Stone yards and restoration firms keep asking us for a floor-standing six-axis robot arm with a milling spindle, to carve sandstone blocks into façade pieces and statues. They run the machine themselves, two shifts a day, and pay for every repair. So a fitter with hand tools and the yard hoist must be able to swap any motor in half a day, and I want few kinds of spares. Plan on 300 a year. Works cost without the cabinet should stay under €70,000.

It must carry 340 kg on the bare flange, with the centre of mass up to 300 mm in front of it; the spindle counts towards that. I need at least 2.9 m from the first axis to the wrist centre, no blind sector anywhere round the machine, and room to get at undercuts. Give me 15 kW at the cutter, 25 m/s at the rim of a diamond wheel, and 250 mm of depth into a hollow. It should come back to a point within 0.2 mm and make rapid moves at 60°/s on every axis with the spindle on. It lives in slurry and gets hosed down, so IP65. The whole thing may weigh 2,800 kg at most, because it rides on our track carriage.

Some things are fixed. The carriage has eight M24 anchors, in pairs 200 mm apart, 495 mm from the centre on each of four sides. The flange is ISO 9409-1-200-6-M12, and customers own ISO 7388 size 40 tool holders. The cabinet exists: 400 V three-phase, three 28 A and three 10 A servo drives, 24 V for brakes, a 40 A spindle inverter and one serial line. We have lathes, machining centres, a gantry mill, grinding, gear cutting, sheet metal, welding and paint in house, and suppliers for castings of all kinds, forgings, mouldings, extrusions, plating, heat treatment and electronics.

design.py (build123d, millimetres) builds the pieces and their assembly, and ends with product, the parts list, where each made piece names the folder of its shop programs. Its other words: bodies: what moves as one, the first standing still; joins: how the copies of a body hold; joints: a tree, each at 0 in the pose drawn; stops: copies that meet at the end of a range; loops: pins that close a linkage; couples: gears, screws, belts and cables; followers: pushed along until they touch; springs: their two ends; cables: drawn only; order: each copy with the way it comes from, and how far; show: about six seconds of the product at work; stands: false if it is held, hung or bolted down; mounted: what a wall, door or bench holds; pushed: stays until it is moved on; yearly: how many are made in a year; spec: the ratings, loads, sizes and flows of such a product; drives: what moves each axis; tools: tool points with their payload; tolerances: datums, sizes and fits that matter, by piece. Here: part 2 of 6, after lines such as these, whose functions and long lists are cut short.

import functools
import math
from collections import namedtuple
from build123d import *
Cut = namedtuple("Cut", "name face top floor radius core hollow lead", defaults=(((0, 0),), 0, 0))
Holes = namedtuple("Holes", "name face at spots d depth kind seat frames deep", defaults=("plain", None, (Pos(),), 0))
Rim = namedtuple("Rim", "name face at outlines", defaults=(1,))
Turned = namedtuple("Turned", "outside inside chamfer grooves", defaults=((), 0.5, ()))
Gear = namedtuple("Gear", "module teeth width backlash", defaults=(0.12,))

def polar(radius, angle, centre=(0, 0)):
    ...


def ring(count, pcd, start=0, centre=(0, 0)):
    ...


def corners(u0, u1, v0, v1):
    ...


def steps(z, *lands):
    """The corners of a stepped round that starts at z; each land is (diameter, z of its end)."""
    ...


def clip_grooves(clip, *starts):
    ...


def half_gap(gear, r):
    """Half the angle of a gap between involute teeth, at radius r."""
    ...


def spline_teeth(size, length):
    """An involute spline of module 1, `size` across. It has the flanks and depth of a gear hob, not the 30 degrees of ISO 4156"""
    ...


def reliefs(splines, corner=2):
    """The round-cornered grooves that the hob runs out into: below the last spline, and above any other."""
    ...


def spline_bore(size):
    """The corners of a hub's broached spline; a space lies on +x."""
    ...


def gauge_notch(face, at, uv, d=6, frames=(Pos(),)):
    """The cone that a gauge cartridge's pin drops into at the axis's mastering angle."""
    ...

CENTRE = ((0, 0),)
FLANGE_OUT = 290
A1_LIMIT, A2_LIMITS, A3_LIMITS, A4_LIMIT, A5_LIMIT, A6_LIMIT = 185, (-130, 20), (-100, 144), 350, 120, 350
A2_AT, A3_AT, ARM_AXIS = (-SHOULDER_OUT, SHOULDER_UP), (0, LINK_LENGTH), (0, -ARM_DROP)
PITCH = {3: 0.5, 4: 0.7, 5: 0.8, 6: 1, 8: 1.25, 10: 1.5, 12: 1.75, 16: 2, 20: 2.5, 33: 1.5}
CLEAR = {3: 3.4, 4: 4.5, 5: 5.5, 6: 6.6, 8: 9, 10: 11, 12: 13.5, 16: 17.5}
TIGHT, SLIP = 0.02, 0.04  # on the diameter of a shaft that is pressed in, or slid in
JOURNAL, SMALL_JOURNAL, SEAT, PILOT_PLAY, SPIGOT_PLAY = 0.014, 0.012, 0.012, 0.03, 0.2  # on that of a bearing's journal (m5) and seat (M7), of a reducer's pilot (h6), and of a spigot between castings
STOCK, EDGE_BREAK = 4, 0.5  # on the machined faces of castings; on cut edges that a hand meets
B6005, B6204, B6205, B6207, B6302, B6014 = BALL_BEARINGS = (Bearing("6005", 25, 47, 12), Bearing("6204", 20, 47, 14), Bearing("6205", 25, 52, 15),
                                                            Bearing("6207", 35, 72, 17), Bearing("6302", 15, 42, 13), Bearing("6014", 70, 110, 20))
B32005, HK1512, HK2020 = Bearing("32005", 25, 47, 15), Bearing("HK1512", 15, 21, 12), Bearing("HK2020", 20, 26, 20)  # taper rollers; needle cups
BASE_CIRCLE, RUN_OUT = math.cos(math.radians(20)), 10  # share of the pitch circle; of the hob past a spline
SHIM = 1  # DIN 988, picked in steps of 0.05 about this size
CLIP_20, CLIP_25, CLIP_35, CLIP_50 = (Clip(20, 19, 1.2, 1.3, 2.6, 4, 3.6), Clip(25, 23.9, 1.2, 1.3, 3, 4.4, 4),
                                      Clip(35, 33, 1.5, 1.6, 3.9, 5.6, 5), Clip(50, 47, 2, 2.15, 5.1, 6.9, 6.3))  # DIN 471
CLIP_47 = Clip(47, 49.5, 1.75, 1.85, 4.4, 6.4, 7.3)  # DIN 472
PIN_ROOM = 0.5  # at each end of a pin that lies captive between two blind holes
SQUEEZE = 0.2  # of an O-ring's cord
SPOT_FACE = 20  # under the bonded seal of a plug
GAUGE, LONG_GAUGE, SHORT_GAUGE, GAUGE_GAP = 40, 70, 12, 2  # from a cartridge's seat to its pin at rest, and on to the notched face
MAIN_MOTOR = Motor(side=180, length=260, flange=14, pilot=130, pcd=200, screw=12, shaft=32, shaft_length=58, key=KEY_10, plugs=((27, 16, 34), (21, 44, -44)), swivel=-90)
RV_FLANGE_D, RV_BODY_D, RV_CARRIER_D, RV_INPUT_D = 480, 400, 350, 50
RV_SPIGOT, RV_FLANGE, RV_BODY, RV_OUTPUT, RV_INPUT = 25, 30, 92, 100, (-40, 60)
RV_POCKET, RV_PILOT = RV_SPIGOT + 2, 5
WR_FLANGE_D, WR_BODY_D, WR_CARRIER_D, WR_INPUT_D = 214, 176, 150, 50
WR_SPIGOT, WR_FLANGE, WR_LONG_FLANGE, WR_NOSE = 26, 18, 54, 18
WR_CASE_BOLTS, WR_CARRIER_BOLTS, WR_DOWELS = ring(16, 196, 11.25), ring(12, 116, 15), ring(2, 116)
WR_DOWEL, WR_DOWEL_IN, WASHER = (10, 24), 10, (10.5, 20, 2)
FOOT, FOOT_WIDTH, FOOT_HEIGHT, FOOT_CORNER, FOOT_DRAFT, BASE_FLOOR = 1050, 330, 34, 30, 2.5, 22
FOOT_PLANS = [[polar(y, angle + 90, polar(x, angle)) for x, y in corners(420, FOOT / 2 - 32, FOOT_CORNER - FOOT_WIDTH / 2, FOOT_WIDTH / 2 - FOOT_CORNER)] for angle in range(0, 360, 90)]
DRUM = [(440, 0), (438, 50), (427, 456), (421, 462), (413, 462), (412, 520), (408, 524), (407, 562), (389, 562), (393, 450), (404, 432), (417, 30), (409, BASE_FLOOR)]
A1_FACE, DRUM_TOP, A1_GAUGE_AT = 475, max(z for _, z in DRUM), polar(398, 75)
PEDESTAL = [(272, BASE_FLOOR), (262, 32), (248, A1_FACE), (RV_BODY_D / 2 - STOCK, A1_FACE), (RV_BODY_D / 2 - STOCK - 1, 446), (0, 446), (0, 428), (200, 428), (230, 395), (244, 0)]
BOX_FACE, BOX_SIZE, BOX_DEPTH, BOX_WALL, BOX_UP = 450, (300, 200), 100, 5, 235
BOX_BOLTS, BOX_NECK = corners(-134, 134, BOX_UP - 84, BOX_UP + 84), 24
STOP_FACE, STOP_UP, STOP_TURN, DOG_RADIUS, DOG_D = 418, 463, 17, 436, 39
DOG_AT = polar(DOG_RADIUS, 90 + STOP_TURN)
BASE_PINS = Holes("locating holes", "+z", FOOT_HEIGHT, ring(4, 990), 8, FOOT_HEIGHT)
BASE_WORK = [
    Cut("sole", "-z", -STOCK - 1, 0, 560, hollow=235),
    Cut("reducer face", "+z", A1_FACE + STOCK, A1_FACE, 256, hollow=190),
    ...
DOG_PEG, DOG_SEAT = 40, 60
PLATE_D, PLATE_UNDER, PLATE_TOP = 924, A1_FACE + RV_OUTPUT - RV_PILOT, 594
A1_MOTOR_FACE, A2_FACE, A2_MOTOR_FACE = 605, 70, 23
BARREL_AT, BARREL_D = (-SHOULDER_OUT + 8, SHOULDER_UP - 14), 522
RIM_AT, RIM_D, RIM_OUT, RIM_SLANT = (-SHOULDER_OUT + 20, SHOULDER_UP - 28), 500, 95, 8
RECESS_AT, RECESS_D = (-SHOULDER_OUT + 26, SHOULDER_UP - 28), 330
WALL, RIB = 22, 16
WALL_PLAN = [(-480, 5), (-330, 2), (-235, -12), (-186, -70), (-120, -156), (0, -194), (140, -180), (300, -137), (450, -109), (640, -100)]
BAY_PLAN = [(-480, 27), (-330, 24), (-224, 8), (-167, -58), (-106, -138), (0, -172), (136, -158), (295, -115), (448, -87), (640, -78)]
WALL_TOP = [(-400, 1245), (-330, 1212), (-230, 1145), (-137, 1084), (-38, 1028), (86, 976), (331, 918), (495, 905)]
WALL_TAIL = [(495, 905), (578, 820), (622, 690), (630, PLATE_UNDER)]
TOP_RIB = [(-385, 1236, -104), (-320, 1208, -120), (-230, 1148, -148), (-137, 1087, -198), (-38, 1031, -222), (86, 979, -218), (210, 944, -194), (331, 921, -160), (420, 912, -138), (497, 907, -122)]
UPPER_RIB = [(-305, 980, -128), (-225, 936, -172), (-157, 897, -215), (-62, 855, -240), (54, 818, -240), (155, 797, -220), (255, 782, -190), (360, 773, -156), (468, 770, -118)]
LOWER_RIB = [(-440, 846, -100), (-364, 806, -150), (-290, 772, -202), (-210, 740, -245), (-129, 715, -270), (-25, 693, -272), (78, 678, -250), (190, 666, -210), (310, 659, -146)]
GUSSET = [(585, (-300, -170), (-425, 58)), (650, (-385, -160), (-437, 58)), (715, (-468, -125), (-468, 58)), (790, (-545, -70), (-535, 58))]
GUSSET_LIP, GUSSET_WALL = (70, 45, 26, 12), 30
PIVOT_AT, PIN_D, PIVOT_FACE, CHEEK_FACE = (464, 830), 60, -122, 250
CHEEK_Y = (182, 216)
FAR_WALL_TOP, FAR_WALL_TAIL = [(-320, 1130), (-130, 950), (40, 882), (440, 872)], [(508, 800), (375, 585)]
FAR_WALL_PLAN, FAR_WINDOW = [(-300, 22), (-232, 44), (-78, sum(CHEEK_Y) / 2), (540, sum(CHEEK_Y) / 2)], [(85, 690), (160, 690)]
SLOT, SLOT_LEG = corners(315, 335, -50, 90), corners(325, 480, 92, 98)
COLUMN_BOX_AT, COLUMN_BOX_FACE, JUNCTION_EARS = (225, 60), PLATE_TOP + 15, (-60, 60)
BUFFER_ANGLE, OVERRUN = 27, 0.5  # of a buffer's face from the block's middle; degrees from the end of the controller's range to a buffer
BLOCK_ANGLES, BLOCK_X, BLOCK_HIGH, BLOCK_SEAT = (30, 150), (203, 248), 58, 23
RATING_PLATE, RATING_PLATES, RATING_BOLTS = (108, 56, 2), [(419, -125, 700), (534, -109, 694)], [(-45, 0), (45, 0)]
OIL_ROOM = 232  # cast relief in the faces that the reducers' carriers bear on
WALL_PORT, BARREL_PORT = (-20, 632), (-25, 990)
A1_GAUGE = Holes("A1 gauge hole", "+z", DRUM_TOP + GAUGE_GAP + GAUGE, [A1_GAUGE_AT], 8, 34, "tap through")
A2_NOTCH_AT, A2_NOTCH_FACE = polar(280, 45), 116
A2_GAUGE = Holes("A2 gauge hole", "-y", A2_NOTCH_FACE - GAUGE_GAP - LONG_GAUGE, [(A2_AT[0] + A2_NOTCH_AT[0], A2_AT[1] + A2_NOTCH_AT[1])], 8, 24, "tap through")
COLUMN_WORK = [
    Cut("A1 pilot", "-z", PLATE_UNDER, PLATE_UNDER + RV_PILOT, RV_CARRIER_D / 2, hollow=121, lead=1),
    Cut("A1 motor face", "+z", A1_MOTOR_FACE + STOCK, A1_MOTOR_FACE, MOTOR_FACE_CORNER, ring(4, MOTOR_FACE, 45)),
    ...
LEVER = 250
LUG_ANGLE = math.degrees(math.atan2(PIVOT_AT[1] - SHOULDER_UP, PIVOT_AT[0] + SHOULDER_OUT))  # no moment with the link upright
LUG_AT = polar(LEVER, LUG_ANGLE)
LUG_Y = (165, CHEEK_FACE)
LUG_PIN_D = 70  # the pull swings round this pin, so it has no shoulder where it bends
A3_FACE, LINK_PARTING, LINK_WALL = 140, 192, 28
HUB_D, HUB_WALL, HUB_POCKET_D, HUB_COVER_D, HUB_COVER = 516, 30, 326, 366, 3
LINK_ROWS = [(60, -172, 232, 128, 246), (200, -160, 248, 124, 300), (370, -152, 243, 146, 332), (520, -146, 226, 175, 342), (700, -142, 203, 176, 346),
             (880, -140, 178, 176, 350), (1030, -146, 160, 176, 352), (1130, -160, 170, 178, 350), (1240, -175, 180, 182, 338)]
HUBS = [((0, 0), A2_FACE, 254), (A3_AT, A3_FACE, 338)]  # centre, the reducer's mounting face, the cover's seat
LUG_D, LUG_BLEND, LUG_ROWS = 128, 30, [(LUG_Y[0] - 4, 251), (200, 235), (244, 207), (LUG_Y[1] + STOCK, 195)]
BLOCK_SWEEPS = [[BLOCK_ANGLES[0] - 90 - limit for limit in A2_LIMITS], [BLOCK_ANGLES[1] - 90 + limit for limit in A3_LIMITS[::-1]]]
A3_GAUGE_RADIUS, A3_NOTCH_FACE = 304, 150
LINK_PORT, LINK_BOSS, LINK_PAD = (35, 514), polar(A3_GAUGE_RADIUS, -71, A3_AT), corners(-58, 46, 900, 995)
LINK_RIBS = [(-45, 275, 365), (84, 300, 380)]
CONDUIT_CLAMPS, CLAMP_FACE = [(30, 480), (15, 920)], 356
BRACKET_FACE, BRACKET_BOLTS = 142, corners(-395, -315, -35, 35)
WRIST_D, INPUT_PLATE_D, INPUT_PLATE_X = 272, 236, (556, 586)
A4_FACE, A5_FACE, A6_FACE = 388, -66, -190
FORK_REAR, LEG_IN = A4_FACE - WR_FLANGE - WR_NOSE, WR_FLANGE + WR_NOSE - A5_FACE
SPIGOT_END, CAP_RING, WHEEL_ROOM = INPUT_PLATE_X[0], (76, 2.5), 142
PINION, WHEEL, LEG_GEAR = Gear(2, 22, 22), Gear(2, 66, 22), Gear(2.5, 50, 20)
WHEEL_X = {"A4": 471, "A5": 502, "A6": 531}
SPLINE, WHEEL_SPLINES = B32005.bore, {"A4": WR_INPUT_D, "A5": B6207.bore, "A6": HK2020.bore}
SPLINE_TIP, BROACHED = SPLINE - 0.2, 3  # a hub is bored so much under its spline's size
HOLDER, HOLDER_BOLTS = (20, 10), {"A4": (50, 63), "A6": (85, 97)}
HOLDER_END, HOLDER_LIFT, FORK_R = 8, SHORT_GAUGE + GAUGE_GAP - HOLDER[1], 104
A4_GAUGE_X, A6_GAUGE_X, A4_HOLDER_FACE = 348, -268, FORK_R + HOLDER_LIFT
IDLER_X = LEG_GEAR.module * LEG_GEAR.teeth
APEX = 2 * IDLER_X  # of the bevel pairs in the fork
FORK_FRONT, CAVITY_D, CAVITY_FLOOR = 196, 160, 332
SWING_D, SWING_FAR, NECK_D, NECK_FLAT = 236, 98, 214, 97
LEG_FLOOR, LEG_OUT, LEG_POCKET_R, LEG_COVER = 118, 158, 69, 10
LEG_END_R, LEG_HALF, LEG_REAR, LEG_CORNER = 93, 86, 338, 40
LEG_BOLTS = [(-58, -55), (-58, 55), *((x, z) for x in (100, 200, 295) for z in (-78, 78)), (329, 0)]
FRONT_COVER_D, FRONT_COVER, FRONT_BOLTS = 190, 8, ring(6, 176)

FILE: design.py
# The A5 buffers stand square to the flats of the swing body's neck, and give 8 before its collar can reach the fork
WRIST_BUFFER, WRIST_BUFFER_AT, BUFFER_SEAT_WIDTH, BUFFER_SEAT_BOLTS = (50, 20), 125, 56, [(0, -20), (0, 20)]
NECK_STOP = 180 - A5_LIMIT - OVERRUN
BUFFER_SEAT_FLANK = [polar(NECK_FLAT + WRIST_BUFFER[1], NECK_STOP - 90, polar(WRIST_BUFFER_AT + along, NECK_STOP)) for along in (-26, 26)]
BUFFER_SEAT = [(x, side * z) for side in (1, -1) for x, z in [*BUFFER_SEAT_FLANK, (FORK_FRONT - FRONT_COVER, BUFFER_SEAT_FLANK[1][1])][::side]]
BUFFER_SEAT_WORK = [Holes("bolts", "+x", FORK_FRONT - FRONT_COVER, BUFFER_SEAT_BOLTS, 8, 20, "tap"),
                    *(Holes("buffer holes", face, -s * (NECK_FLAT + WRIST_BUFFER[1]), [(WRIST_BUFFER_AT, 0)], 8, 15, "tap", frames=[Rot(0, -s * NECK_STOP, 0)]) for face, s in (("+z", 1), ("-z", -1)))]
FRONT_COVER_WORK = [Holes("bolts", "+z", FRONT_COVER, FRONT_BOLTS, CLEAR[6], FRONT_COVER), Holes("seat bolts", "+z", FRONT_COVER, BUFFER_SEAT_BOLTS, CLEAR[8], FRONT_COVER),
                    Holes("grease ports", "+z", FRONT_COVER, ring(2, 140, 30), 8, FRONT_COVER, "tap through")]
A5_GAUGE_AT, COVER_DOWELS = (-108, 0), ring(2, 162, 90)
A5_GAUGE = Holes("gauge hole", "+y", NECK_FLAT + GAUGE_GAP + SHORT_GAUGE, [A5_GAUGE_AT], 8, 9, "tap through")
SLEEVE_D, SLEEVE_END, SLEEVE_TOP, SLEEVE_BOLTS = B6014.bore, 70, LEG_FLOOR + 6, ring(4, 90, 45)
IDLER_FOOT_D, IDLER_FOOT_TOP, IDLER_BOLTS = 90, LEG_FLOOR + 5, ring(4, 76, 45)  # an idler's pin is located by its peg and stands on a screwed flange
FORK_WORK = [
    *(work for face, s in (("-y", -1), ("+y", 1)) for work in (
        Cut("leg face", face, s * (LEG_OUT + STOCK), s * LEG_OUT, 12, corners(-LEG_END_R, LEG_REAR, -LEG_END_R, LEG_END_R)),
        Cut("gear pocket", face, s * (LEG_FLOOR + STOCK), s * LEG_FLOOR, LEG_POCKET_R - 1, [(0, 0), (APEX, 0)]),
        Cut("cartridge seat", face, s * LEG_FLOOR, s * 68, SLEEVE_D / 2, [(APEX, 0)], 0, 1),
        Holes("idler pin hole", face, s * LEG_FLOOR, [(IDLER_X, 0)], B6204.bore, 20, "ream"),
        Holes("idler bolts", face, s * LEG_FLOOR, [(IDLER_X + u, v) for u, v in IDLER_BOLTS], 6, LEG_FLOOR - LEG_IN, "tap through"),
        Holes("cartridge bolts", face, s * LEG_FLOOR, [(APEX + u, v) for u, v in SLEEVE_BOLTS], 6, 13, "tap"),
        Holes("cover bolts", face, s * LEG_OUT, LEG_BOLTS, 6, 15, "tap"))),
    Cut("trunnion seat", "+y", LEG_FLOOR, LEG_IN - 2, SLEEVE_D / 2, lead=1),
    Holes("trunnion bolts", "+y", LEG_FLOOR, SLEEVE_BOLTS, 6, LEG_FLOOR - LEG_IN, "tap through"),
    Cut("A5 bearing seat", "-y", -LEG_FLOOR, B6005.width - LEG_FLOOR, (B6005.outside + TIGHT) / 2, lead=0.5),
    Cut("A5 input way", "-y", B6005.width - LEG_FLOOR, -LEG_IN + STOCK + 1, 21),
    Holes("cover dowels", "-y", -LEG_OUT, COVER_DOWELS, 6, 10, "blind ream"),
    A5_GAUGE,
    Cut("A5 carrier face", "+y", 2 - LEG_IN, -LEG_IN, 80),
    Holes("A5 dowels", "-y", -LEG_FLOOR, WR_DOWELS, WR_DOWEL[0], 20, "ream"),
    Holes("A5 reducer bolts", "-y", -LEG_FLOOR, WR_CARRIER_BOLTS, CLEAR[10], 20),
    Cut("rear face", "+x", FORK_REAR + 3 + STOCK, FORK_REAR + 3, 108),
    Cut("A4 pilot", "+x", FORK_REAR + 3, FORK_REAR, WR_CARRIER_D / 2, lead=0.5),
    Cut("tube bearing seat", "+x", FORK_REAR, FORK_REAR - B6207.width, (B6207.outside - SEAT) / 2, lead=0.5),
    Cut("tube way", "+x", FORK_REAR - B6207.width, CAVITY_FLOOR - STOCK - 1, 32),
    Holes("A4 dowel", "+x", FORK_REAR, WR_DOWELS[:1], WR_DOWEL[0], FORK_REAR - CAVITY_FLOOR + 2, "ream"),
    gauge_notch("+y", FORK_R, (A4_GAUGE_X, 0)),
    Cut("front face", "-x", FORK_FRONT - STOCK, FORK_FRONT, 96, hollow=70),
    Holes("A4 bolt seats", "-x", CAVITY_FLOOR - 2, WR_CARRIER_BOLTS, WASHER[1] + 2, 2, "flat"),
    Holes("A4 reducer bolts", "+x", FORK_REAR, WR_CARRIER_BOLTS, CLEAR[10], FORK_REAR - CAVITY_FLOOR),
    Holes("front cover bolts", "-x", FORK_FRONT, FRONT_BOLTS, 6, 13, "tap"),
]
CAP_D, CAP, CAP_BOLTS = 184, 12, ring(2, 110, 130)
CAP_PILOT = CAP_RING[0] + 2 * (1 - SQUEEZE) * CAP_RING[1]
A5_CAP = Turned([*steps(-LEG_COVER, (CAP_PILOT - SLIP, 0), (CAP_D, CAP - 4)), (CAP_D - 8, CAP)], grooves=[(CAP_PILOT, CAP_RING[0], -7.6, -4.4)])
A5_CAP_WORK = [Holes("bolts", "+z", CAP, CAP_BOLTS, CLEAR[6], CAP, seat=(11, 7)),
               Cut("bearing seat", "-z", -LEG_COVER, B6302.width - LEG_COVER, (B6302.outside + TIGHT) / 2, lead=0.5),
               Cut("relief", "-z", B6302.width - LEG_COVER, B6302.width + 2 - LEG_COVER, 18)]
LEG_SCREW_SEAT, LEG_PORT = 7, (IDLER_X, 0)
LEG_COVER_BOLTS = Holes("bolts", "+z", LEG_COVER, LEG_BOLTS, CLEAR[6], LEG_COVER, seat=(11, LEG_SCREW_SEAT))
FAR_COVER_WORK = [LEG_COVER_BOLTS, Rim("outer face", "+z", LEG_COVER), Holes("grease ports", "+z", LEG_COVER, [LEG_PORT], 8, LEG_COVER, "tap through", (SPOT_FACE, 1))]
NEAR_COVER_WORK = [LEG_COVER_BOLTS, Rim("outer face", "+z", LEG_COVER, 2), Cut("service opening", "+z", LEG_COVER, -0.5, CAP_PILOT / 2, lead=1), Holes("cap bolts", "+z", LEG_COVER, CAP_BOLTS, 6, LEG_COVER, "tap through"),
                   Holes("dowel holes", "+z", LEG_COVER, COVER_DOWELS, 6, LEG_COVER, "ream"),
                   Cut("sunk panel", "+z", LEG_COVER, LEG_COVER - 2, 14, corners(254, 306, -54, 54)),
                   Cut("screw recess", "+z", LEG_COVER, LEG_COVER - 2, 5, [(190, -LEG_HALF), (210, -LEG_HALF), (204, -50), (196, -50)]),
                   Cut("port recess", "+z", LEG_COVER, LEG_COVER - 2, 8, corners(LEG_PORT[0] - 8, LEG_PORT[0] + 8, -16, 16)),
                   Holes("grease ports", "+z", LEG_COVER - 2, [LEG_PORT], 8, LEG_COVER - 2, "tap through")]
FLANGE_D, TRUNNION_SEAL = 250, 8
TRUNNION_Y, A6_HOLDER_FACE = SWING_FAR - TRUNNION_SEAL - B6014.width, FLANGE_D / 2 + HOLDER_LIFT
A6_HOLDER_BOLTS = [(A6_GAUGE_X + x, 0) for x in HOLDER_BOLTS["A6"]]
SWING_WORK = [
    Cut("A5 reducer face", "-y", A5_FACE - STOCK, A5_FACE, 120, hollow=78),
    Cut("A5 reducer seat", "-y", A5_FACE, A5_FACE + WR_SPIGOT + 1, WR_BODY_D / 2, hollow=60, lead=1),
    Holes("A5 reducer bolts", "-y", A5_FACE, WR_CASE_BOLTS, 8, 25, "tap"),
    Cut("far face", "+y", SWING_FAR + STOCK, SWING_FAR, 76, hollow=40),
    Cut("trunnion bearing seat", "+y", SWING_FAR, TRUNNION_Y, B6014.outside / 2 - TIGHT, hollow=40, lead=1),
    Cut("A6 reducer face", "-x", A6_FACE - STOCK, A6_FACE, 112, hollow=60),
    Cut("A6 reducer seat", "-x", A6_FACE, A6_FACE + WR_SPIGOT + 1, WR_BODY_D / 2, hollow=60, lead=1),
    Cut("cartridge face", "-x", -LEG_FLOOR - STOCK, -LEG_FLOOR, 58, hollow=25),
    Cut("cartridge seat", "-x", -LEG_FLOOR, -60, SLEEVE_D / 2, hollow=25, lead=1),
    Holes("A6 reducer bolts", "-x", A6_FACE, WR_CASE_BOLTS, 8, 19, "tap"),
    Holes("cartridge bolts", "-x", -LEG_FLOOR, SLEEVE_BOLTS, 6, 13, "tap"),
    Cut("port recess", "-y", -NECK_FLAT - 1, 2 - NECK_FLAT, 8, corners(-147, -139, -18, 18)),
    Holes("grease ports", "-y", 2 - NECK_FLAT, [(-143, 0)], 8, 31, "tap through"),
    Holes("grease ports", "+x", SWING_D / 2 + 1, [(10, 0)], 8, 37, "tap through", (SPOT_FACE, 3)),
    Cut("holder face", "+y", A6_HOLDER_FACE + 2, A6_HOLDER_FACE, 14, A6_HOLDER_BOLTS),
    Holes("holder bolts", "+y", A6_HOLDER_FACE, A6_HOLDER_BOLTS, 6, 12, "tap"),
    gauge_notch("+y", NECK_FLAT, A5_GAUGE_AT),
]
# Cartridges, stub shafts and leg gears: z from the apex of their bevel pair. A shaft's two circlips close its stack;
# the shim behind the bevel sets the mounting distance, and the one outside the taper rollers their preload.
CARTRIDGE = Turned(steps(SLEEVE_END, (SLEEVE_D - TIGHT, LEG_FLOOR), (108, SLEEVE_TOP)),
                   steps(SLEEVE_END, (B32005.outside - SEAT, SLEEVE_END + B32005.width), (41, SLEEVE_TOP - B32005.width), (B32005.outside - SEAT, SLEEVE_TOP)))
CARTRIDGE_WORK = [Holes("bolts", "+z", SLEEVE_TOP, SLEEVE_BOLTS, CLEAR[6], SLEEVE_TOP - LEG_FLOOR)]
GEAR_Z, GEAR_HUB = (132, 132 + LEG_GEAR.width), SLEEVE_TOP + SHIM
LARGE_BEVEL, SMALL_BEVEL, BEVEL_NOSE = Gear(4, 25, 18), Gear(3, 21, 12), 26
BEVEL_END, IDLER_END, IDLER_CLIP = SLEEVE_END - SHIM, GEAR_Z[0] + B6204.width, GEAR_Z[0] - CLIP_47.slot
LEG_GEAR_TIP = LEG_GEAR.module * (LEG_GEAR.teeth + 2)
LEG_GEAR_BLANK = Turned(steps(GEAR_HUB, (35, GEAR_Z[0]), (LEG_GEAR_TIP, GEAR_Z[1])), steps(GEAR_HUB, (SPLINE + 0.4, GEAR_Z[0]), (SPLINE - BROACHED, GEAR_Z[1])))
IDLER_BLANK = Turned(steps(SLEEVE_TOP, (62, GEAR_Z[0]), (LEG_GEAR_TIP, GEAR_Z[1])), steps(SLEEVE_TOP, (B6204.outside - SEAT, IDLER_END), (41, GEAR_Z[1])),
                     grooves=clip_grooves(CLIP_47, IDLER_CLIP))
IDLER_PIN = Turned(steps(LEG_IN + 1, (B6204.bore + 2 * TIGHT, LEG_FLOOR), (IDLER_FOOT_D, IDLER_FOOT_TOP), (27, GEAR_Z[0]), (B6204.bore + JOURNAL, IDLER_END + 4)),
                   grooves=clip_grooves(CLIP_20, IDLER_END))
IDLER_PIN_WORK = [Holes("bolts", "+z", IDLER_FOOT_TOP, IDLER_BOLTS, CLEAR[6], IDLER_FOOT_TOP - LEG_FLOOR)]
SPACER = Turned(steps(LEG_FLOOR, (32, GEAR_HUB)), steps(LEG_FLOOR, (SPLINE + 0.1, GEAR_HUB)))  # between the last gear of A5 and its inner bearing
STUB_START, BEVEL_CLIP, BEVEL_SPLINE_END, GEAR_SPLINE = BEVEL_NOSE - 4, BEVEL_NOSE - CLIP_25.slot, 46, GEAR_HUB + RUN_OUT
STUB_SPLINES = [(SPLINE, STUB_START, BEVEL_SPLINE_END + 2), (SPLINE, GEAR_SPLINE, GEAR_Z[1] + 4)]
STUB = Turned(steps(STUB_START, (SPLINE + JOURNAL, GEAR_Z[1] + 4)), grooves=clip_grooves(CLIP_25, BEVEL_CLIP, GEAR_Z[1]) + reliefs(STUB_SPLINES))
A5_SHAFT_SPLINES = [(SPLINE, 60, 95), (SPLINE, GEAR_SPLINE, LEG_OUT)]
A5_SHAFT = Turned(steps(60, (SPLINE + JOURNAL, LEG_OUT), (B6302.bore + SMALL_JOURNAL, LEG_OUT + B6302.width)), grooves=clip_grooves(CLIP_25, GEAR_Z[1]) + reliefs(A5_SHAFT_SPLINES))
A6_SHAFT_SPLINES = [STUB_SPLINES[0], (SPLINE, 162, 196)]
A6_SHAFT = Turned(steps(STUB_START, (SPLINE + JOURNAL, 196)), grooves=clip_grooves(CLIP_25, BEVEL_CLIP, GEAR_HUB) + reliefs(A6_SHAFT_SPLINES))
ROD_CLIPS, ROD_SHOULDER = (APEX + BEVEL_CLIP, APEX + BEVEL_SPLINE_END), WHEEL_X["A6"] + WHEEL.width
ROD_SPLINES = [(SPLINE, APEX + STUB_START, ROD_CLIPS[1] + 4), (HK2020.bore, WHEEL_X["A6"], ROD_SHOULDER)]
ROD = Turned(steps(APEX + STUB_START, (SPLINE, ROD_CLIPS[1] + 4), (HK2020.bore, ROD_SHOULDER), (B6302.bore + SMALL_JOURNAL, INPUT_PLATE_X[0] + B6302.width)),
             grooves=clip_grooves(CLIP_25, *ROD_CLIPS) + reliefs(ROD_SPLINES[1:]))
TUBE_X = (APEX + 48, WHEEL_X["A5"] + WHEEL.width + 5)
ROD_NEEDLES = (TUBE_X[0] + 4, TUBE_X[1] - 9 - HK2020.width)
DISH, TUBE_SHIM = 53, FORK_REAR - B6207.width - SHIM  # of the A5 driving bevel, round its circlip; behind its hub
TUBE_CLIPS = (APEX + DISH - CLIP_35.slot, WHEEL_X["A5"] - CLIP_35.slot, WHEEL_X["A5"] + WHEEL.width)
TUBE_SPLINES = [(B6207.bore, TUBE_X[0], TUBE_SHIM - 1 - RUN_OUT), (B6207.bore, WHEEL_X["A5"] - 5, TUBE_X[1])]
TUBE = Turned(steps(TUBE_X[0], (B6207.bore + JOURNAL, FORK_REAR), (37, WHEEL_X["A4"]), (B6207.bore + JOURNAL, TUBE_X[1])),
              steps(TUBE_X[0], (HK2020.outside - TIGHT, ROD_NEEDLES[0] + HK2020.width), (21, ROD_NEEDLES[1]), (HK2020.outside - TIGHT, TUBE_X[1])), 0.3,
              clip_grooves(CLIP_35, *TUBE_CLIPS) + reliefs(TUBE_SPLINES))
THRUST_BUSH = Turned(steps(TUBE_X[1] - 8, (HK2020.outside + TIGHT, TUBE_X[1]), (32, WHEEL_X["A6"] - 0.1)), steps(TUBE_X[1] - 8, (22, WHEEL_X["A6"] - 0.1)), 0.3)
# Tool flange: ISO 9409-1-200-6-M12, pilot 125 H7, dowel 12 H7; z from the A6 output
FLANGE_THICK, FLANGE_PILOT = FLANGE_OUT + A6_FACE - WR_LONG_FLANGE - WR_NOSE, 125
FLANGE_BOLTS, FLANGE_DOWEL = ring(6, 200), (0, 100)
FLANGE_BORE, FLANGE_SEAL, FLANGE_SEAL_SUNK = 60, 8, 10  # an end cap in the flange's bore shuts the grease room of A6
# The pilot is a ring, pressed in over the reducer's screws, whose seats would break through its wall. Its bore is 125 H7 once it is in, and two M6 screws draw it out.
PILOT_RING_D, PILOT_RING_SUNK = 160, 0.2
PILOT_RING = Turned(steps(-8, (PILOT_RING_D + TIGHT, -PILOT_RING_SUNK)), steps(-8, (FLANGE_PILOT, -PILOT_RING_SUNK)))
PILOT_RING_WORK = [Holes("puller threads", "+z", -PILOT_RING_SUNK, ring(2, 142), 6, 8 - PILOT_RING_SUNK, "tap through")]
TOOL_FLANGE = Turned(steps(-3, (170, 1), (FLANGE_D, FLANGE_THICK)), steps(-3, (WR_CARRIER_D, 0), (FLANGE_BORE, FLANGE_THICK - 8), (PILOT_RING_D, FLANGE_THICK)))
FLANGE_NOTCH = gauge_notch("-x", -FLANGE_D / 2, (0, FLANGE_THICK - FLANGE_OUT - A6_GAUGE_X))
TOOL_FLANGE_WORK = [Holes("reducer bolts", "+z", FLANGE_THICK, WR_CARRIER_BOLTS, CLEAR[10], FLANGE_THICK, seat=(18, 19)),
                    Holes("tool bolts", "+z", FLANGE_THICK, FLANGE_BOLTS, 12, FLANGE_THICK - 1, "tap through"),
                    Holes("dowel hole", "+z", FLANGE_THICK, [FLANGE_DOWEL], 12, FLANGE_THICK - 1, "ream")]

# ---------------------------------------------------------------- spindle (z up from the A6 axis
ADAPTER, ADAPTER_TOP = 22, 140
ADAPTER_OUTLINE = [(112, -60), (112, 70), (74, ADAPTER_TOP), (-74, ADAPTER_TOP), (-112, 70), (-112, -60), (-64, -270), (64, -270)]
SPINDLE_OUT, SPINDLE_SIDE, SPINDLE_Z = 124, 204, (-280, 66)
NOSE_D, NOSE_END, GAUGE_LINE, HOOD_D, HOOD_TOP = 184, -358, -368, 186, 216
SPINDLE_BOLTS, SPINDLE_DOWELS = [(y, z) for y in (-50, 50) for z in (-250, -190, -130)], [(0, -250), (0, -125)]
SPINDLE_PIN, SPINDLE_PIN_OUT = (12, 30), 14  # the upper pin is round and locates the spindle; the lower is a diamond, and only clocks it
POST_AT, POST_D, POST_TOP, HOSE_UP = -58, 20, 445, 400
PEG_D, PEG, PEG_PIN = 16, 35, ADAPTER_TOP - 27
CENTRING_RING = Turned(steps(-7.8, (FLANGE_PILOT - 2 * SLIP, 5.8)), steps(-7.8, (105, 5.8)), 1)
ADAPTER_WORK = [Cut("pilot", "-z", 0, 6, FLANGE_PILOT / 2, lead=0.5), Rim("top face", "+z", ADAPTER), Rim("bottom face", "-z", 0),
                Holes("flange bolts", "+z", ADAPTER, FLANGE_BOLTS, CLEAR[12], ADAPTER, seat=(20, 13)),
                Holes("dowel hole", "+z", ADAPTER, [FLANGE_DOWEL], 12, ADAPTER, "ream"),
                Holes("spindle bolts", "+z", ADAPTER, SPINDLE_BOLTS, CLEAR[12], ADAPTER),
                Holes("spindle dowels", "+z", ADAPTER, SPINDLE_DOWELS, SPINDLE_PIN[0], SPINDLE_PIN[1] - SPINDLE_PIN_OUT + PIN_ROOM, "blind ream"),
                Holes("post hole", "+y", ADAPTER_TOP, [(-POST_AT, ADAPTER / 2)], PEG_D, PEG + 1, "ream"),
                Holes("post pin", "+z", ADAPTER, [(-POST_AT, PEG_PIN)], 5, ADAPTER, "ream")]
POST = Turned(steps(ADAPTER_TOP - PEG, (PEG_D + 2 * TIGHT, ADAPTER_TOP), (POST_D, POST_TOP)))
POST_WORK = [Holes("pin hole", "+x", POST_D / 2, [(0, PEG_PIN)], 5, POST_D, "ream")]
TAPER_D, TAPER_LENGTH, ARBOR_D, ARBOR_LENGTH = 44.45, 68.4, 36, 294  # ISO 7388-1 size 40, 7:24
TAPER_TIP = TAPER_D - TAPER_LENGTH * 7 / 24
ARBOR = Turned([*steps(-ARBOR_LENGTH, (ARBOR_D, -19), (63.5, -3.2), (TAPER_D, 0)), (TAPER_TIP, TAPER_LENGTH)])
ARBOR_VEE = [(r, -11.1 + side * half) for side in (-1, 1) for r, half in ((28.125, 1.875), (32, 4.1))[::side]]  # the standard's groove for the tool changer
# Pull stud ISO 7388-3 AD40 and the spindle's gripper: (r, z) from the end of the taper. The stud's 17 pilot is left off
PULL_STUD = [(3.5, -28), (7.5, -28), (8, -27.5), (8, 0), (11.5, 0), (11.5, 4), (8, 4), (7, 5), (7, 19.3), (9.5, 20), (9.5, 23), (7.5, 26), (3.5, 26)]
JAW = [(7.3, 13), (16.2, 13), (14.4, 18), (11.8, 19.8), (11.8, 52), (7.3, 52), (7.3, 46), (9.6, 46), (9.6, 20.03), (7.3, 19.38)]
JAWS, JAW_OPEN, RELEASE, TAPER_END = (45, 135, 225, 315), 2.6, 8, GAUGE_LINE + TAPER_LENGTH
# The two drillings meet, and lead water from the drawbar to the wheel. With this arbor the spindle runs at 5000 rpm at most.
ARBOR_WORK = [Holes("drawbar thread", "+z", TAPER_LENGTH, CENTRE, 16, 32, "tap", deep=162), Holes("wheel thread", "-z", -ARBOR_LENGTH, CENTRE, 20, 28, "tap", deep=202)]
ARBOR_SLOTS = [Cut("drive slot", face, s * 32, s * floor, 8.05, [(0, -26), (0, 4)]) for face, s, floor in (("+x", 1, 25), ("-x", -1, 22.8))]
WHEEL_D, WHEEL_THICK, WHEEL_SEGMENTS = 116, 26, 24

# ---------------------------------------------------------------- hose package
HOSE_D, HOSE_RING = 60, (76, 34)
HOLDER_TAPS = Holes("set screws", "-x", POST_AT - 22, [(-25, 0), (25, 0)], 6, 14, "tap through")
RETRACTOR_AT, RETRACTOR_TILT = (-640, -40, 236), 10
RETRACTOR_LENGTH, RETRACTOR_R, RETRACTOR_HIGH = 450, 130, 110  # straight part; round end
TRAY, SHEET, RETRACTOR_FRONT = 5, 2, 5
RETRACTOR = Pos(*RETRACTOR_AT) * Rot(0, -RETRACTOR_TILT, 0)
RAIL, RAIL_WALL, RAIL_LENGTH = (25, 50), 3, 400
HOSE_WAYS, HOSE_WAY_D, HOLDER_THREAD, SPRING_END = [(-76, 56), (76, 56)], 80, 16, 382
SPRING_START = HOLDER_THREAD - RETRACTOR_FRONT
PAY_OUT = 270  # of the hose; the bight of the lines comes forward by half of it, between the last two lid posts
LID_BOLTS, WALL_SLOT, WALL_SLOT_WIDTHS = [(30, 0), (145, 0), (567, 0)], (16, 300), {90: 7, 72: 2.5}  # the slots by their height
BRACKET, BRACKET_WIDTH, BRACKET_LEGS, BRACKET_LIP = 5, 120, (-430, -280), 50
TRAY_BOLTS = [((x - RETRACTOR_AT[0]) / math.cos(math.radians(RETRACTOR_TILT)) + dx, y - RETRACTOR_AT[1]) for x, dx in zip(BRACKET_LEGS, (-36, 36)) for y in (-35, 35)]
CONDUIT_END_UP, HOLDER_OUT, HOLDER_FOOT = 222, 23, 34  # of the media conduit's holder
BRACKET_WORK = [Holes("tray bolts", "+z", 0, TRAY_BOLTS, CLEAR[8], BRACKET, frames=[RETRACTOR]),
                Holes("holder bolt", "+x", BRACKET_LEGS[1] + BRACKET / 2, [(0, CONDUIT_END_UP - HOLDER_FOOT)], 5, BRACKET, "tap through")]
BRACKET_TOPS = [(x, RETRACTOR_AT[2] + (x - RETRACTOR_AT[0]) * math.tan(math.radians(RETRACTOR_TILT)) - BRACKET / 2 / math.cos(math.radians(RETRACTOR_TILT))) for x in BRACKET_LEGS]
BRACKET_PATH = [polar(-BRACKET_LIP, RETRACTOR_TILT, BRACKET_TOPS[0]), BRACKET_TOPS[0], *((x, BRACKET_FACE + BRACKET / 2) for x in BRACKET_LEGS),
                BRACKET_TOPS[1], polar(BRACKET_LIP, RETRACTOR_TILT, BRACKET_TOPS[1])]
INTERFACE, INTERFACE_CORNER, INTERFACE_OUTLINE = 6, 12, [(-470, -158), (-275, -158), (-222, 140), (-430, 150)]
VALVES_AT, MANIFOLD_AT, REGULATOR_AT, WATER_AT = (-345, 70), (-365, -50), (-256, 110), (-400, -132)
FEET = {VALVES_AT: (45, 0), MANIFOLD_AT: (0, 49), REGULATOR_AT: (26, 0), WATER_AT: (0, 24)}
FITTING_BOLTS = [(x + side * u, z + side * v) for (x, z), (u, v) in FEET.items() for side in (-1, 1)]
FITTING_TAPS = Holes("fitting bolts", "+z", INTERFACE, FITTING_BOLTS, 6, INTERFACE, "tap through")
HOOD_GLANDS, HOOD_PORTS = [(-28, -38), (22, -42)], [polar(58, angle) for angle in (125, 100, 75, 50)]
HARNESS, CONDUIT_UP = {"power": (-31, 22), "data": (-9, 14), "media": (22, 36)}, 32  # place in the clamps and diameter
SLOT_COVER, SLOT_COVER_WIDTH, SLOT_COVER_Y = 3, 150, 95
SLOT_COVER_PATH = [(430, SLOT_COVER / 2), (376, SLOT_COVER / 2), (376, 70)]


# ================================================================ features
def plane(axis, at=0):
    """Square to an axis; its two coordinates are the other two axes, in order."""
    return {"x": Plane.YZ.offset(at), "y": Plane.XZ.offset(-at), "z": Plane.XY.offset(at)}[axis]


def spot(axis, at, uv=(0, 0)):
    return plane(axis, at).from_local_coords(tuple(uv))


def outward(face):
    return Vector(*(int(face[0] + "1") * (face[1] == axis) for axis in "xyz"))


def facing(face, at=0, uv=(0, 0), turn=0):
    """A place on a face, its z pointing the way that face looks."""
    return Plane(spot(face[1], at, uv), (0, 1, 0) if face[1] == "x" else (1, 0, 0), outward(face)).location * Rot(0, 0, turn)


def counterclockwise(points):
    area = sum(a[0] * b[1] - a[1] * b[0] for a, b in zip(points, [*points[1:], points[0]]))
    return list(points if area > 0 else points[::-1])


def rounded(on, core, radius):
    """A sketch of all that lies within radius of a point, a line or a polygon."""
    with BuildSketch(on) as sketch:
        if len(core) == 1:
            with Locations(core[0]):
                Circle(radius)
        elif len(core) == 2:
            SlotCenterPoint((Vector(core[0]) + Vector(core[1])) / 2, core[1], 2 * radius)
        else:
            Polygon(*counterclockwise(core), align=None)
            if radius:
                offset(amount=radius)
    return sketch.sketch

def prism(axis, a, b, core, radius=0, mode=Mode.ADD):
    extrude(rounded(plane(axis, min(a, b)), core, radius), abs(b - a), outward("+" + axis), mode=mode)


def barrel(axis, a, b, d, spots=CENTRE, mode=Mode.ADD):
    with Locations(*(facing("+" + axis, (a + b) / 2, uv) for uv in spots)):
        Cylinder(d / 2, abs(b - a), mode=mode)


def boss(axis, root, top, core, radius, draft=3, mode=Mode.ADD):
    """A cast pad that widens from its top to its root."""
    wider = abs(top - root) * math.tan(math.radians(draft))
    loft([rounded(plane(axis, root), core, radius + wider), rounded(plane(axis, top), core, radius)], ruled=True, mode=mode)


def block(x0, x1, y0, y1, z0, z1, mode=Mode.ADD):
    with Locations(((x0 + x1) / 2, (y0 + y1) / 2, (z0 + z1) / 2)):
        Box(abs(x1 - x0), abs(y1 - y0), abs(z1 - z0), mode=mode)


def blend(part, radius, *places):
    """Fillets the edges that pass nearest to these places."""
    for place in places:
        fillet(part.edges().sort_by_distance(place)[0], radius)


def revolved(profile):
    """The solid of an (r, z) profile about z."""
    with BuildPart() as solid:
        with BuildSketch(Plane.XZ):
            Polygon(*counterclockwise(profile), align=None)
        revolve(axis=Axis.Z)
    return solid.part


def spin(profile, *places, mode=Mode.ADD):
    solid = revolved(profile)
    add([place * solid for place in places or [Pos()]], mode=mode)


def tube(bore, outside, z0, z1, mode=Mode.ADD):
    spin(corners(bore / 2, outside / 2, z0, z1), mode=mode)


def sector(radii, z0, z1, start, end):
    """The part of a flat ring that lies between two angles about z."""
    revolve(rounded(Plane.XZ, corners(*radii, z0, z1), 0).rotate(Axis.Z, start), Axis.Z, end - start)


def contours(piece):
    """Outside and bore of a turned piece as (r, z), z rising, with the square edges chamfered."""
    def chamfered(line, side):
        line = [Vector(d / 2, z) for d, z in line]
        line = [line[0] - Vector(side * 9, 0), *line, line[-1] - Vector(side * 9, 0)]
        out = []
        for a, b, c in zip(line, line[1:], line[2:]):
            u, v = (b - a).normalized(), (c - b).normalized()
            size = min(piece.chamfer, 0.45 * (b - a).length, 0.45 * (c - b).length)
            out += [b - u * size, b + v * size] if side * u.cross(v).Z > 0.95 else [b]
        return [(p.X, p.Y) for p in out]
    return chamfered(piece.outside, 1), chamfered(piece.inside, -1) if piece.inside else []


def turn(piece):
    outside, inside = contours(piece)
    spin(outside + (inside[::-1] or [(0, outside[-1][1]), (0, outside[0][1])]))
    for land, floor, z0, z1, *corner in piece.grooves:
        r, (inner, outer) = sum(corner), sorted((floor / 2, land - floor / 2))
        revolve(rounded(Plane.XZ, corners(inner + r, outer, z0 + r, z1 - r), r), Axis.Z, mode=Mode.SUBTRACT)


def drilled(holes):
    """Diameter and depth of the drill that opens these holes."""
    if holes.kind.startswith("tap"):
        return round(holes.d - PITCH[holes.d] + 0.01, 1), holes.deep or holes.depth + (2 * PITCH[holes.d] if holes.kind == "tap" else 0)
    return (holes.d - 0.2, holes.depth + 1) if holes.kind == "blind ream" else (holes.d, holes.depth)


def mouths(holes):
    return [frame * facing(holes.face, holes.at, uv) for frame in holes.frames for uv in holes.spots]


def removed(step):
    """The solids that a cut or a set of holes takes away."""
    if isinstance(step, Holes):
        (core, reach), (seat, sunk) = drilled(step), step.seat or (step.d, 0)
        profile = [(0, 0), (seat / 2, 0), *([(seat / 2, -sunk), (step.d / 2, -sunk)] if sunk else []), (step.d / 2, -step.depth)]
        if step.kind == "countersunk":
            del profile[2]
        hole = revolved(profile + ([(core / 2, -step.depth), (core / 2, -reach), (0, -reach - (0.3 if step.kind == "tap" else 0.18) * core)] if step.kind in ("tap", "blind ream") else [(0, -step.depth - 0.3 * core * (step.kind == "blind"))]))
        return [mouth * hole for mouth in mouths(step)]
    depth = abs(step.top - step.floor)
    if step.lead:
        return [facing(step.face, step.top, step.core[0]) * revolved([(0, 0), (step.radius + step.lead, 0), (step.radius, -step.lead), (step.radius, -depth), (0, -depth)])]
    with BuildPart() as room:
        prism(step.face[1], step.top, step.floor, step.core, step.radius)
        if step.hollow and len(step.core) == 1:
            prism(step.face[1], step.top, step.floor, step.core, step.hollow - 10, Mode.SUBTRACT)
    return [room.part]


def machine(work):
    """Takes a list's cuts, and then its holes, from the piece."""
    for kind in (Cut, Holes):
        solids = [solid for step in work if isinstance(step, kind) for solid in removed(step)]
        if solids:
            add(solids, mode=Mode.SUBTRACT)


def keyseats(key, shaft, places):
    """Closed keyseats on the +x side of a shaft along z."""
    half = (key.length - key.width) / 2
    return [Cut("keyseat", "+x", shaft / 2 + 1, shaft / 2 - key.sunk, key.width / 2, [(0, z - half), (0, z + half)]) for z in places]


def keyway(key, bore, z0, z1):
    block(0, bore / 2 + key.hub, -key.width / 2, key.width / 2, z0, z1, Mode.SUBTRACT)


def fitted_key(key, shaft, z):
    seat = keyseats(key, shaft, [z])[0]
    prism("x", seat.floor, seat.floor + key.height, seat.core, seat.radius)


def tooth_gap(gear):
    """The face of an involute gap on +x."""
    pitch = gear.module * gear.teeth / 2
    base, root, tip = BASE_CIRCLE * pitch, pitch - 1.25 * gear.module, pitch + 1.1 * gear.module
    radii = [max(base, root) + (tip - max(base, root)) * k / 4 for k in range(5)]
    with BuildSketch() as gap:
        with BuildLine():
            for side in (1, -1):
                Spline(*(polar(r, side * half_gap(gear, r)) for r in radii))
            foot = [polar(r, half_gap(gear, radii[0])) for r in sorted({radii[0], root}, reverse=True)]
            Polyline(*foot, *((x, -y) for x, y in foot[::-1]))
            Polyline(polar(tip, half_gap(gear, tip)), (tip + 1, 0), polar(tip, -half_gap(gear, tip)))
        make_face()
    return gap.face()


def hob(gear, z0, z1):
    """Cuts the gaps; a tooth stands on +x."""
    gap = tooth_gap(gear)
    extrude([Pos(0, 0, z0) * Rot(0, 0, (k + 0.5) * 360 / gear.teeth) * gap for k in range(gear.teeth)], z1 - z0, (0, 0, 1), mode=Mode.SUBTRACT)


def hob_splines(splines, **fit):
    """Each is (size, z from, z to)."""
    for size, z0, z1 in splines:
        hob(spline_teeth(size, z1 - z0)._replace(**fit), z0, z1)


def broach_spline(size, z0, z1):
    prism("z", z0, z1, spline_bore(size), mode=Mode.SUBTRACT)


def folded(path, thickness, width, radius):
    """Sheet bent along a centre line in the xz plane."""
    with BuildSketch(Plane.XZ) as section:
        with BuildLine():
            FilletPolyline(*path, radius=radius + thickness / 2)
        trace(line_width=thickness)
    extrude(section.sketch, width / 2, both=True)


def section(x, y0, y1, z0, z1, above, below, mid):
    """An outline across x, widest at height mid, from where both halves have 2 degrees of draft. Fullness 2 is an ellipse."""
    y, half, edges = (y0 + y1) / 2, (y1 - y0) / 2, []
    for high, power in ((z1 - mid, above), (z0 - mid, below)):
        lean, fine = math.tan(math.radians(2)) * abs(high), []
        for k in range(201):
            cos, rise = math.cos(k * math.pi / 200), math.sin(k * math.pi / 200) ** (2 / power) if 0 < k < 200 else 0
            fine.append(Vector(x, y + (half - lean * rise) * math.copysign(abs(cos) ** (2 / power), cos), mid + high * rise))
        run = [0]
        for a, b in zip(fine, fine[1:]):
            run.append(run[-1] + (b - a).length)
        points = [fine[0]]
        for k in range(1, 16):
            i = next(i for i, s in enumerate(run) if s > run[-1] * k / 16) - 1
            points.append(fine[i] + (fine[i + 1] - fine[i]) * ((run[-1] * k / 16 - run[i]) / (run[i + 1] - run[i])))
        ways = [Vector(0, -lean, way * high).normalized() * min(run[-1] / 16, abs(high)) for way in (1, -1)]
        edges.append(Edge.make_spline([*points, fine[-1]], ways, parameters=list(range(17)), scale=False))
    return Wire(edges)


def body(rows, at=Plane.XY, count=16):
    """A smooth solid through rows (x, y0, y1, z0, z1, fullness above, fullness below, mid), lofted at even steps."""
    spans = [math.hypot(b[0] - a[0], max(abs(v - u) for u, v in zip(a[1:5], b[1:5]))) for a, b in zip(rows, rows[1:])]
    rates = [[(v - u) / h for u, v in zip(a, b)] for a, b, h in zip(rows, rows[1:], spans)]
    slopes = [rates[0], *([2 * p * q / (p + q) if p * q > 0 else 0 for p, q in zip(a, b)] for a, b in zip(rates, rates[1:])), rates[-1]]
    wires = []
    for i in range(count):
        s, k = i * sum(spans) / (count - 1), 0
        while k < len(spans) - 1 and s > spans[k]:
            s, k = s - spans[k], k + 1
        t, h = s / spans[k], spans[k]
        row = [(1 + 2 * t) * (1 - t) ** 2 * a + t * (1 - t) ** 2 * h * p + t * t * (3 - 2 * t) * b + t * t * (t - 1) * h * q
               for a, b, p, q in zip(rows[k], rows[k + 1], slopes[k], slopes[k + 1])]
        wires.append(at * section(*row))
    return Solid.make_loft(wires)


def curved_outline(on, curves, *closing):
    """A sketch bounded by splines that follow each other and by straight lines back to the start."""
    with BuildSketch(on) as sketch:
        with BuildLine():
            for points in curves:
                Spline(*points)
            Polyline(curves[-1][-1], *closing, curves[0][0])
        make_face()
    return sketch.sketch


def turned_piece(piece, work=()):
    with BuildPart() as part:
        turn(piece)
        machine(work)
    return part.part


def splined_shaft(piece, splines, **fit):
    with BuildPart() as part:
        turn(piece)
        hob_splines(splines, **fit)
    return part.part


def rim_outlines(part, rim):
    """The outlines of each face at the rim's level, the outer one first."""
    level = plane(rim.face[1], rim.at)
    return [face.wires().sort_by(SortBy.LENGTH, reverse=True)[:rim.outlines] for face in part.faces().filter_by(level) if level.contains(face.center(), 1e-3)]


def machined(casting, work):
    with BuildPart() as part:
        add(casting)
        machine(work)
        edges = [edge for rim in work if isinstance(rim, Rim) for wires in rim_outlines(part.part, rim) for wire in wires for edge in wire.edges()]
        if edges:
            chamfer(edges, EDGE_BREAK)
    return part.part


def plate(sketch, thickness, holes=()):
    """Flat sheet with round holes, each (centre, diameter)."""
    with BuildPart() as part:
        extrude(sketch, thickness)
        for at, d in holes:
            barrel("z", 0, thickness, d, [at], Mode.SUBTRACT)
    return part.part


# ================================================================ castings, with their stock
@functools.cache
def base_casting():
    with BuildPart() as part:
        for foot in FOOT_PLANS:
            boss("z", -STOCK, FOOT_HEIGHT, foot, FOOT_CORNER, FOOT_DRAFT)
        for at in BASE_PINS.spots:
            boss("z", -STOCK, 10, [at], 20, 20, Mode.SUBTRACT)
        prism("x", 380, BOX_FACE + STOCK, BOX_BOLTS, BOX_NECK)  # neck for the connector box
        extrude(rounded(plane("y", -385), corners(-116, 116, 455, 525), 8).rotate(Axis.Z, STOP_TURN), STOP_FACE - 385)  # pad for the stop
        spin([(0, -10), (428, -10), (416, 436), (402, 452), (400, 570), (0, 570)], mode=Mode.SUBTRACT)  # all three end in the drum's wall
        spin([(r, {0: -STOCK, A1_FACE: A1_FACE + STOCK}.get(z, z)) for r, z in DRUM + PEDESTAL])
        prism("x", 370, BOX_FACE + STOCK, corners(-100, 100, BOX_UP - 55, BOX_UP + 55), 20, Mode.SUBTRACT)
        blend(part, 10, (403, 158, BOX_UP))
    return part.part


def sole_chamfer():
    """What the chamfer takes from the sole: round the feet and the drum, and inside the pedestal."""
    inner, outer, high = PEDESTAL[-1][0] + EDGE_BREAK, DRUM[0][0] - EDGE_BREAK, 2 * EDGE_BREAK
    with BuildPart() as waste:
        barrel("z", 0, high, FOOT + FOOT_WIDTH)
        for foot in FOOT_PLANS:
            boss("z", high, 0, foot, FOOT_CORNER + FOOT_HEIGHT * math.tan(math.radians(FOOT_DRAFT)) - EDGE_BREAK, 45, Mode.SUBTRACT)
        spin([(inner, 0), (outer, 0), (outer + high, high), (inner - high, high)], mode=Mode.SUBTRACT)
    return waste.part


def make_base():
    with BuildPart() as part:
        add(machined(base_casting(), BASE_WORK))
        add(sole_chamfer(), mode=Mode.SUBTRACT)
    return part.part


def rib(stations, thickness):
    """A rib with a round edge that sweeps along the column's wall."""
    with BuildPart() as part:
        loft([rounded(plane("x", x), [(y + thickness / 2, z), (40, z)], thickness / 2) for x, z, y in stations])
    return part.part


def column_wall():
    with BuildPart() as part:
        extrude(curved_outline(plane("y", 60), [WALL_TOP, WALL_TAIL], (380, PLATE_UNDER), (380, 580), (-385, 580), (-470, 790)), 400, (0, -1, 0))
        extrude(curved_outline(plane("z", 500), [WALL_PLAN], (640, 80), (-480, 80)), 800, (0, 0, 1), mode=Mode.INTERSECT)
        add([rib(TOP_RIB, WALL), rib(UPPER_RIB, RIB), rib(LOWER_RIB, RIB)])
        extrude(curved_outline(plane("z", 500), [BAY_PLAN], (640, 100), (-480, 100)), 800, (0, 0, 1), mode=Mode.SUBTRACT)
        barrel("y", -220, -150, 26, [WALL_PORT], Mode.SUBTRACT)
    return part.part


def far_wall():
    with BuildPart() as part:
        with BuildSketch(plane("z", 500)) as plan:
            with BuildLine():
                FilletPolyline(*FAR_WALL_PLAN, radius=140)
            trace(line_width=CHEEK_Y[1] - CHEEK_Y[0])
        extrude(plan.sketch, 600, (0, 0, 1))
        extrude(curved_outline(plane("y", -20), [FAR_WALL_TOP], *FAR_WALL_TAIL, (FAR_WALL_TOP[0][0], 585)), 260, (0, 1, 0), mode=Mode.INTERSECT)
        prism("y", 170, 240, FAR_WINDOW, 50, Mode.SUBTRACT)  # for the harness
    return part.part


def rim_place(sunk=0):
    return Pos(RIM_AT[0], -RIM_OUT, RIM_AT[1]) * Rot(0, 0, -RIM_SLANT) * facing("-y", sunk)


def shoulder_barrel():
    rim, r = rim_place(), RIM_D / 2
    with BuildPart() as part:
        loft([rounded(plane("y", A2_FACE + STOCK), [BARREL_AT], BARREL_D / 2), rounded(Plane(rim), CENTRE, r)], ruled=True)
        fillet(part.edges().sort_by(Axis.Y)[0], 8)
        spin([(0, 10), (r - 13, 10), (r - 16, -2), (r - 22, -22), (r - 30, -28), (r - 70, -32), (0, -32)], rim, mode=Mode.SUBTRACT)  # dished front
    return part.part


@functools.cache
def column_casting():
    r = PLATE_D / 2
    with BuildPart() as part:
        spin([(0, PLATE_UNDER), (r, PLATE_UNDER), (r - 1, PLATE_TOP - 5), (r - 6, PLATE_TOP), (176, PLATE_TOP), (164, A1_MOTOR_FACE + STOCK), (0, A1_MOTOR_FACE + STOCK)])
        add(column_wall())
        loft([rounded(plane("z", z), [near, far], GUSSET_WALL / 2) for z, near, far in GUSSET])
        loft([rounded(plane("z", z), [(x + 3, y + 2), (x - 4, y - out)], RIB / 2) for (z, (x, y), _), out in zip(GUSSET, GUSSET_LIP)])
        add(far_wall())
        add(shoulder_barrel())
        boss("y", -180, A2_MOTOR_FACE - STOCK, [RECESS_AT], RECESS_D / 2 - 3, 2, Mode.SUBTRACT)
        loft([rounded(plane("y", A2_MOTOR_FACE - STOCK - 1), [BARREL_AT], BARREL_D / 2 - 28), rounded(Plane(rim_place(58)), CENTRE, RIM_D / 2 - 24)], ruled=True, mode=Mode.SUBTRACT)  # cored ring
        spin([(182, 16), (230, 16), (226, 28), (200, 28)], facing("+y", 0, BARREL_AT), mode=Mode.SUBTRACT)
        barrel("y", A2_FACE - RV_POCKET + STOCK, 100, RV_BODY_D - 2 * STOCK, [A2_AT], Mode.SUBTRACT)
        barrel("y", A2_FACE - RV_POCKET - 1, 100, RV_BODY_D - 30, [A2_AT], Mode.SUBTRACT)
        boss("z", PLATE_UNDER, PLATE_UNDER + RV_PILOT + 2, CENTRE, OIL_ROOM / 2 + 15, 20, Mode.SUBTRACT)
        for x, y, z in RATING_PLATES:
            prism("y", y, y + 20, corners(x - 52, x + 52, z - 26, z + 26), 4)
            boss("y", y + 2 * WALL, y + WALL, [(x - 30, z), (x + 30, z)], 20, 30, Mode.SUBTRACT)  # the pad is cored from behind, to the wall's thickness
        barrel("y", 0, 100, MAIN_MOTOR.pilot - 2 * STOCK, [A2_AT], Mode.SUBTRACT)
        barrel("z", 560, 620, MAIN_MOTOR.pilot - 2 * STOCK, mode=Mode.SUBTRACT)
        barrel("x", -340, -150, 44, [BARREL_PORT], Mode.SUBTRACT)  # cable way to the A2 motor
        barrel("y", PIVOT_FACE - STOCK, -72, 96, [PIVOT_AT])
        barrel("y", CHEEK_Y[0] - 2, CHEEK_FACE + STOCK, 112, [PIVOT_AT])
        barrel("y", PIVOT_FACE - STOCK, CHEEK_FACE + STOCK, PIN_D - 2 * STOCK, [PIVOT_AT], Mode.SUBTRACT)
        boss("z", PLATE_TOP - 2, COLUMN_BOX_FACE, [(COLUMN_BOX_AT[0], COLUMN_BOX_AT[1] + v) for v in JUNCTION_EARS], 18, 10)
        boss("z", PLATE_UNDER, PLATE_UNDER + DOG_SEAT + STOCK, [DOG_AT], 40)
        boss("z", PLATE_TOP - 2, A1_GAUGE.at, A1_GAUGE.spots, 14, 10)
        prism("y", A2_GAUGE.at, A2_GAUGE.at + A2_GAUGE.depth, [*A2_GAUGE.spots, polar(240, 45, A2_AT)], 15)
        prism("z", 560, 600, SLOT, 22, Mode.SUBTRACT)  # the harness slides in sideways through an L
        prism("z", 560, 600, SLOT_LEG, 18, Mode.SUBTRACT)
        blend(part, 8, (*WALL_PLAN[5], PLATE_TOP), *((290, y, PLATE_TOP) for y in CHEEK_Y), (-242, -8, 1100), (-287, 3, 866), (-252, 19, 1127))  # roots of the walls
    return part.part


def make_column():
    return machined(column_casting(), COLUMN_WORK)


@functools.cache
def link_body(wall=0):
    """The link's beam, or the room inside it."""
    rows = [(135, *LINK_ROWS[1][1:4], 276), *LINK_ROWS[2:-1]] if wall else LINK_ROWS
    return body([(z, x0 + wall, x1 - wall, y0 + wall, y1 - wall, 2.2, 3, LINK_PARTING + wall) for z, x0, x1, y0, y1 in rows], Plane((0, 0, 0), (0, 0, 1), (0, 1, 0)))


def link_room():
    """The beam's hollow, which opens into the pockets of both hubs"""
    with BuildPart() as room:
        add(link_body(LINK_WALL))
        for at, face, seat in HUBS:
            floor = face + RV_OUTPUT + HUB_WALL + STOCK + 2
            spin([(0, 60), (284, 60), (284, face + 54), (262, face + 76), (240, face + 76), (226, floor), (0, floor)], facing("+y", 0, at), mode=Mode.SUBTRACT)
            spin([(0, seat - 20), (205, seat - 20), (240, seat + 90), (0, seat + 90)], facing("+y", 0, at), mode=Mode.SUBTRACT)
        block(-60, 300, 100, 178, 100, 285, Mode.SUBTRACT)  # behind the buffers' notches
        block(60, 300, 100, 248, 1035, 1200, Mode.SUBTRACT)
    return room.part


def buffer_notch(at, face, sweep):
    """The way of a pair of buffers in a hub of the link; its ends meet them just past the ends of the range."""
    radii, a, b = (RV_BODY_D / 2, RV_FLANGE_D / 2 + 24), sweep[0] + BUFFER_ANGLE + OVERRUN, sweep[1] - BUFFER_ANGLE - OVERRUN
    with BuildSketch(plane("y", face + RV_FLANGE)) as sketch:
        with BuildLine():
            for r in radii:
                ThreePointArc(polar(r, a, at), polar(r, (a + b) / 2, at), polar(r, b, at))
            for end in (a, b):
                Line(*(polar(r, end, at) for r in radii))
        make_face()
    return sketch.sketch


def lug_section(y, hub):
    """The lug with its two blends, which touch it and a circle of radius `hub`."""
    out, off = hub + LUG_BLEND, LUG_D / 2 + LUG_BLEND
    spread = math.degrees(math.acos((LEVER ** 2 + out ** 2 - off ** 2) / (2 * LEVER * out)))
    blends = [polar(out, LUG_ANGLE + side * spread) for side in (-1, 1)]
    with BuildSketch(plane("y", y)) as sketch:
        Polygon(*CENTRE, blends[0], LUG_AT, blends[1], align=None)
        with Locations(LUG_AT):
            Circle(LUG_D / 2)
        with Locations(*blends):
            Circle(LUG_BLEND, mode=Mode.SUBTRACT)
    return sketch.sketch


@functools.cache
def link_casting():
    r = HUB_D / 2
    with BuildPart() as part:
        add(link_body())
        spin([(0, 122), (r - 5, 122), (r, 127), (r, 146), (r - 22, 200), (r - 50, 244), (r - 66, HUBS[0][2] + STOCK), (0, HUBS[0][2] + STOCK)], facing("+y"))
        spin([(0, 190), (r - 17, 190), (r - 12, 195), (r - 14, 225), (r - 30, 290), (r - 52, 330), (r - 66, HUBS[1][2] + STOCK), (0, HUBS[1][2] + STOCK)], facing("+y", 0, A3_AT))
        loft([lug_section(*row) for row in LUG_ROWS], ruled=True)
        prism("x", LUG_AT[0] + 50, LUG_AT[0] + 66, [(LINK_PARTING, LUG_AT[1])], 28)  # pad for the gate
        barrel("y", LUG_Y[0] - 4, LUG_Y[1] + STOCK, LUG_PIN_D - 2 * STOCK, [LUG_AT], Mode.SUBTRACT)
        boss("y", 190, 150, LINK_PAD, 5)
        prism("y", 140, 170, corners(LINK_PAD[0][0] + 16, LINK_PAD[1][0] - 16, 860, LINK_PAD[2][1] - 40), 5, Mode.SUBTRACT)
        boss("y", 190, A3_NOTCH_FACE, [LINK_BOSS], 20)
        boss("y", 170, A2_NOTCH_FACE, [A2_NOTCH_AT], 12)
        for x, z0, z1 in LINK_RIBS:
            boss("y", 160, 116, [(x, z0), (x, z1)], 7)
        for x, z in CONDUIT_CLAMPS:
            boss("y", 320, CLAMP_FACE, [(x - 60, z), (x + 60, z)], 18)
        add(link_room(), mode=Mode.SUBTRACT)
        for at, face, seat in HUBS:
            floor = face + RV_OUTPUT + HUB_WALL
            barrel("y", 100, face + RV_OUTPUT - RV_PILOT, RV_BODY_D + 10, [at], Mode.SUBTRACT)
            barrel("y", 100, face + RV_OUTPUT + 2, OIL_ROOM, [at], Mode.SUBTRACT)
            barrel("y", 70, face + 50, RV_FLANGE_D + 28, [at], Mode.SUBTRACT)
            spin([(0, floor), (OIL_ROOM / 2, floor), (OIL_ROOM / 2 + 2, floor + STOCK), (208, floor + STOCK), (186, seat - 18), (HUB_POCKET_D / 2, seat - 18), (HUB_POCKET_D / 2 + 1, seat + STOCK),
                  (HUB_COVER_D / 2 + 4, seat + STOCK), (HUB_COVER_D / 2 + 30, seat + 90), (0, seat + 90)], facing("+y", 0, at), mode=Mode.SUBTRACT)
        barrel("y", 150, 220, 38, [LINK_PORT], Mode.SUBTRACT)
        for (at, face, _), sweep in zip(HUBS, BLOCK_SWEEPS):
            extrude(buffer_notch(at, face, sweep), BLOCK_HIGH + 3, (0, 1, 0), mode=Mode.SUBTRACT)
        blend(part, 8, (LINK_BOSS[0] - 21, 177, LINK_BOSS[1]), (30, 341, 499), (15, 351, 938))  # roots of the bosses
    return part.part
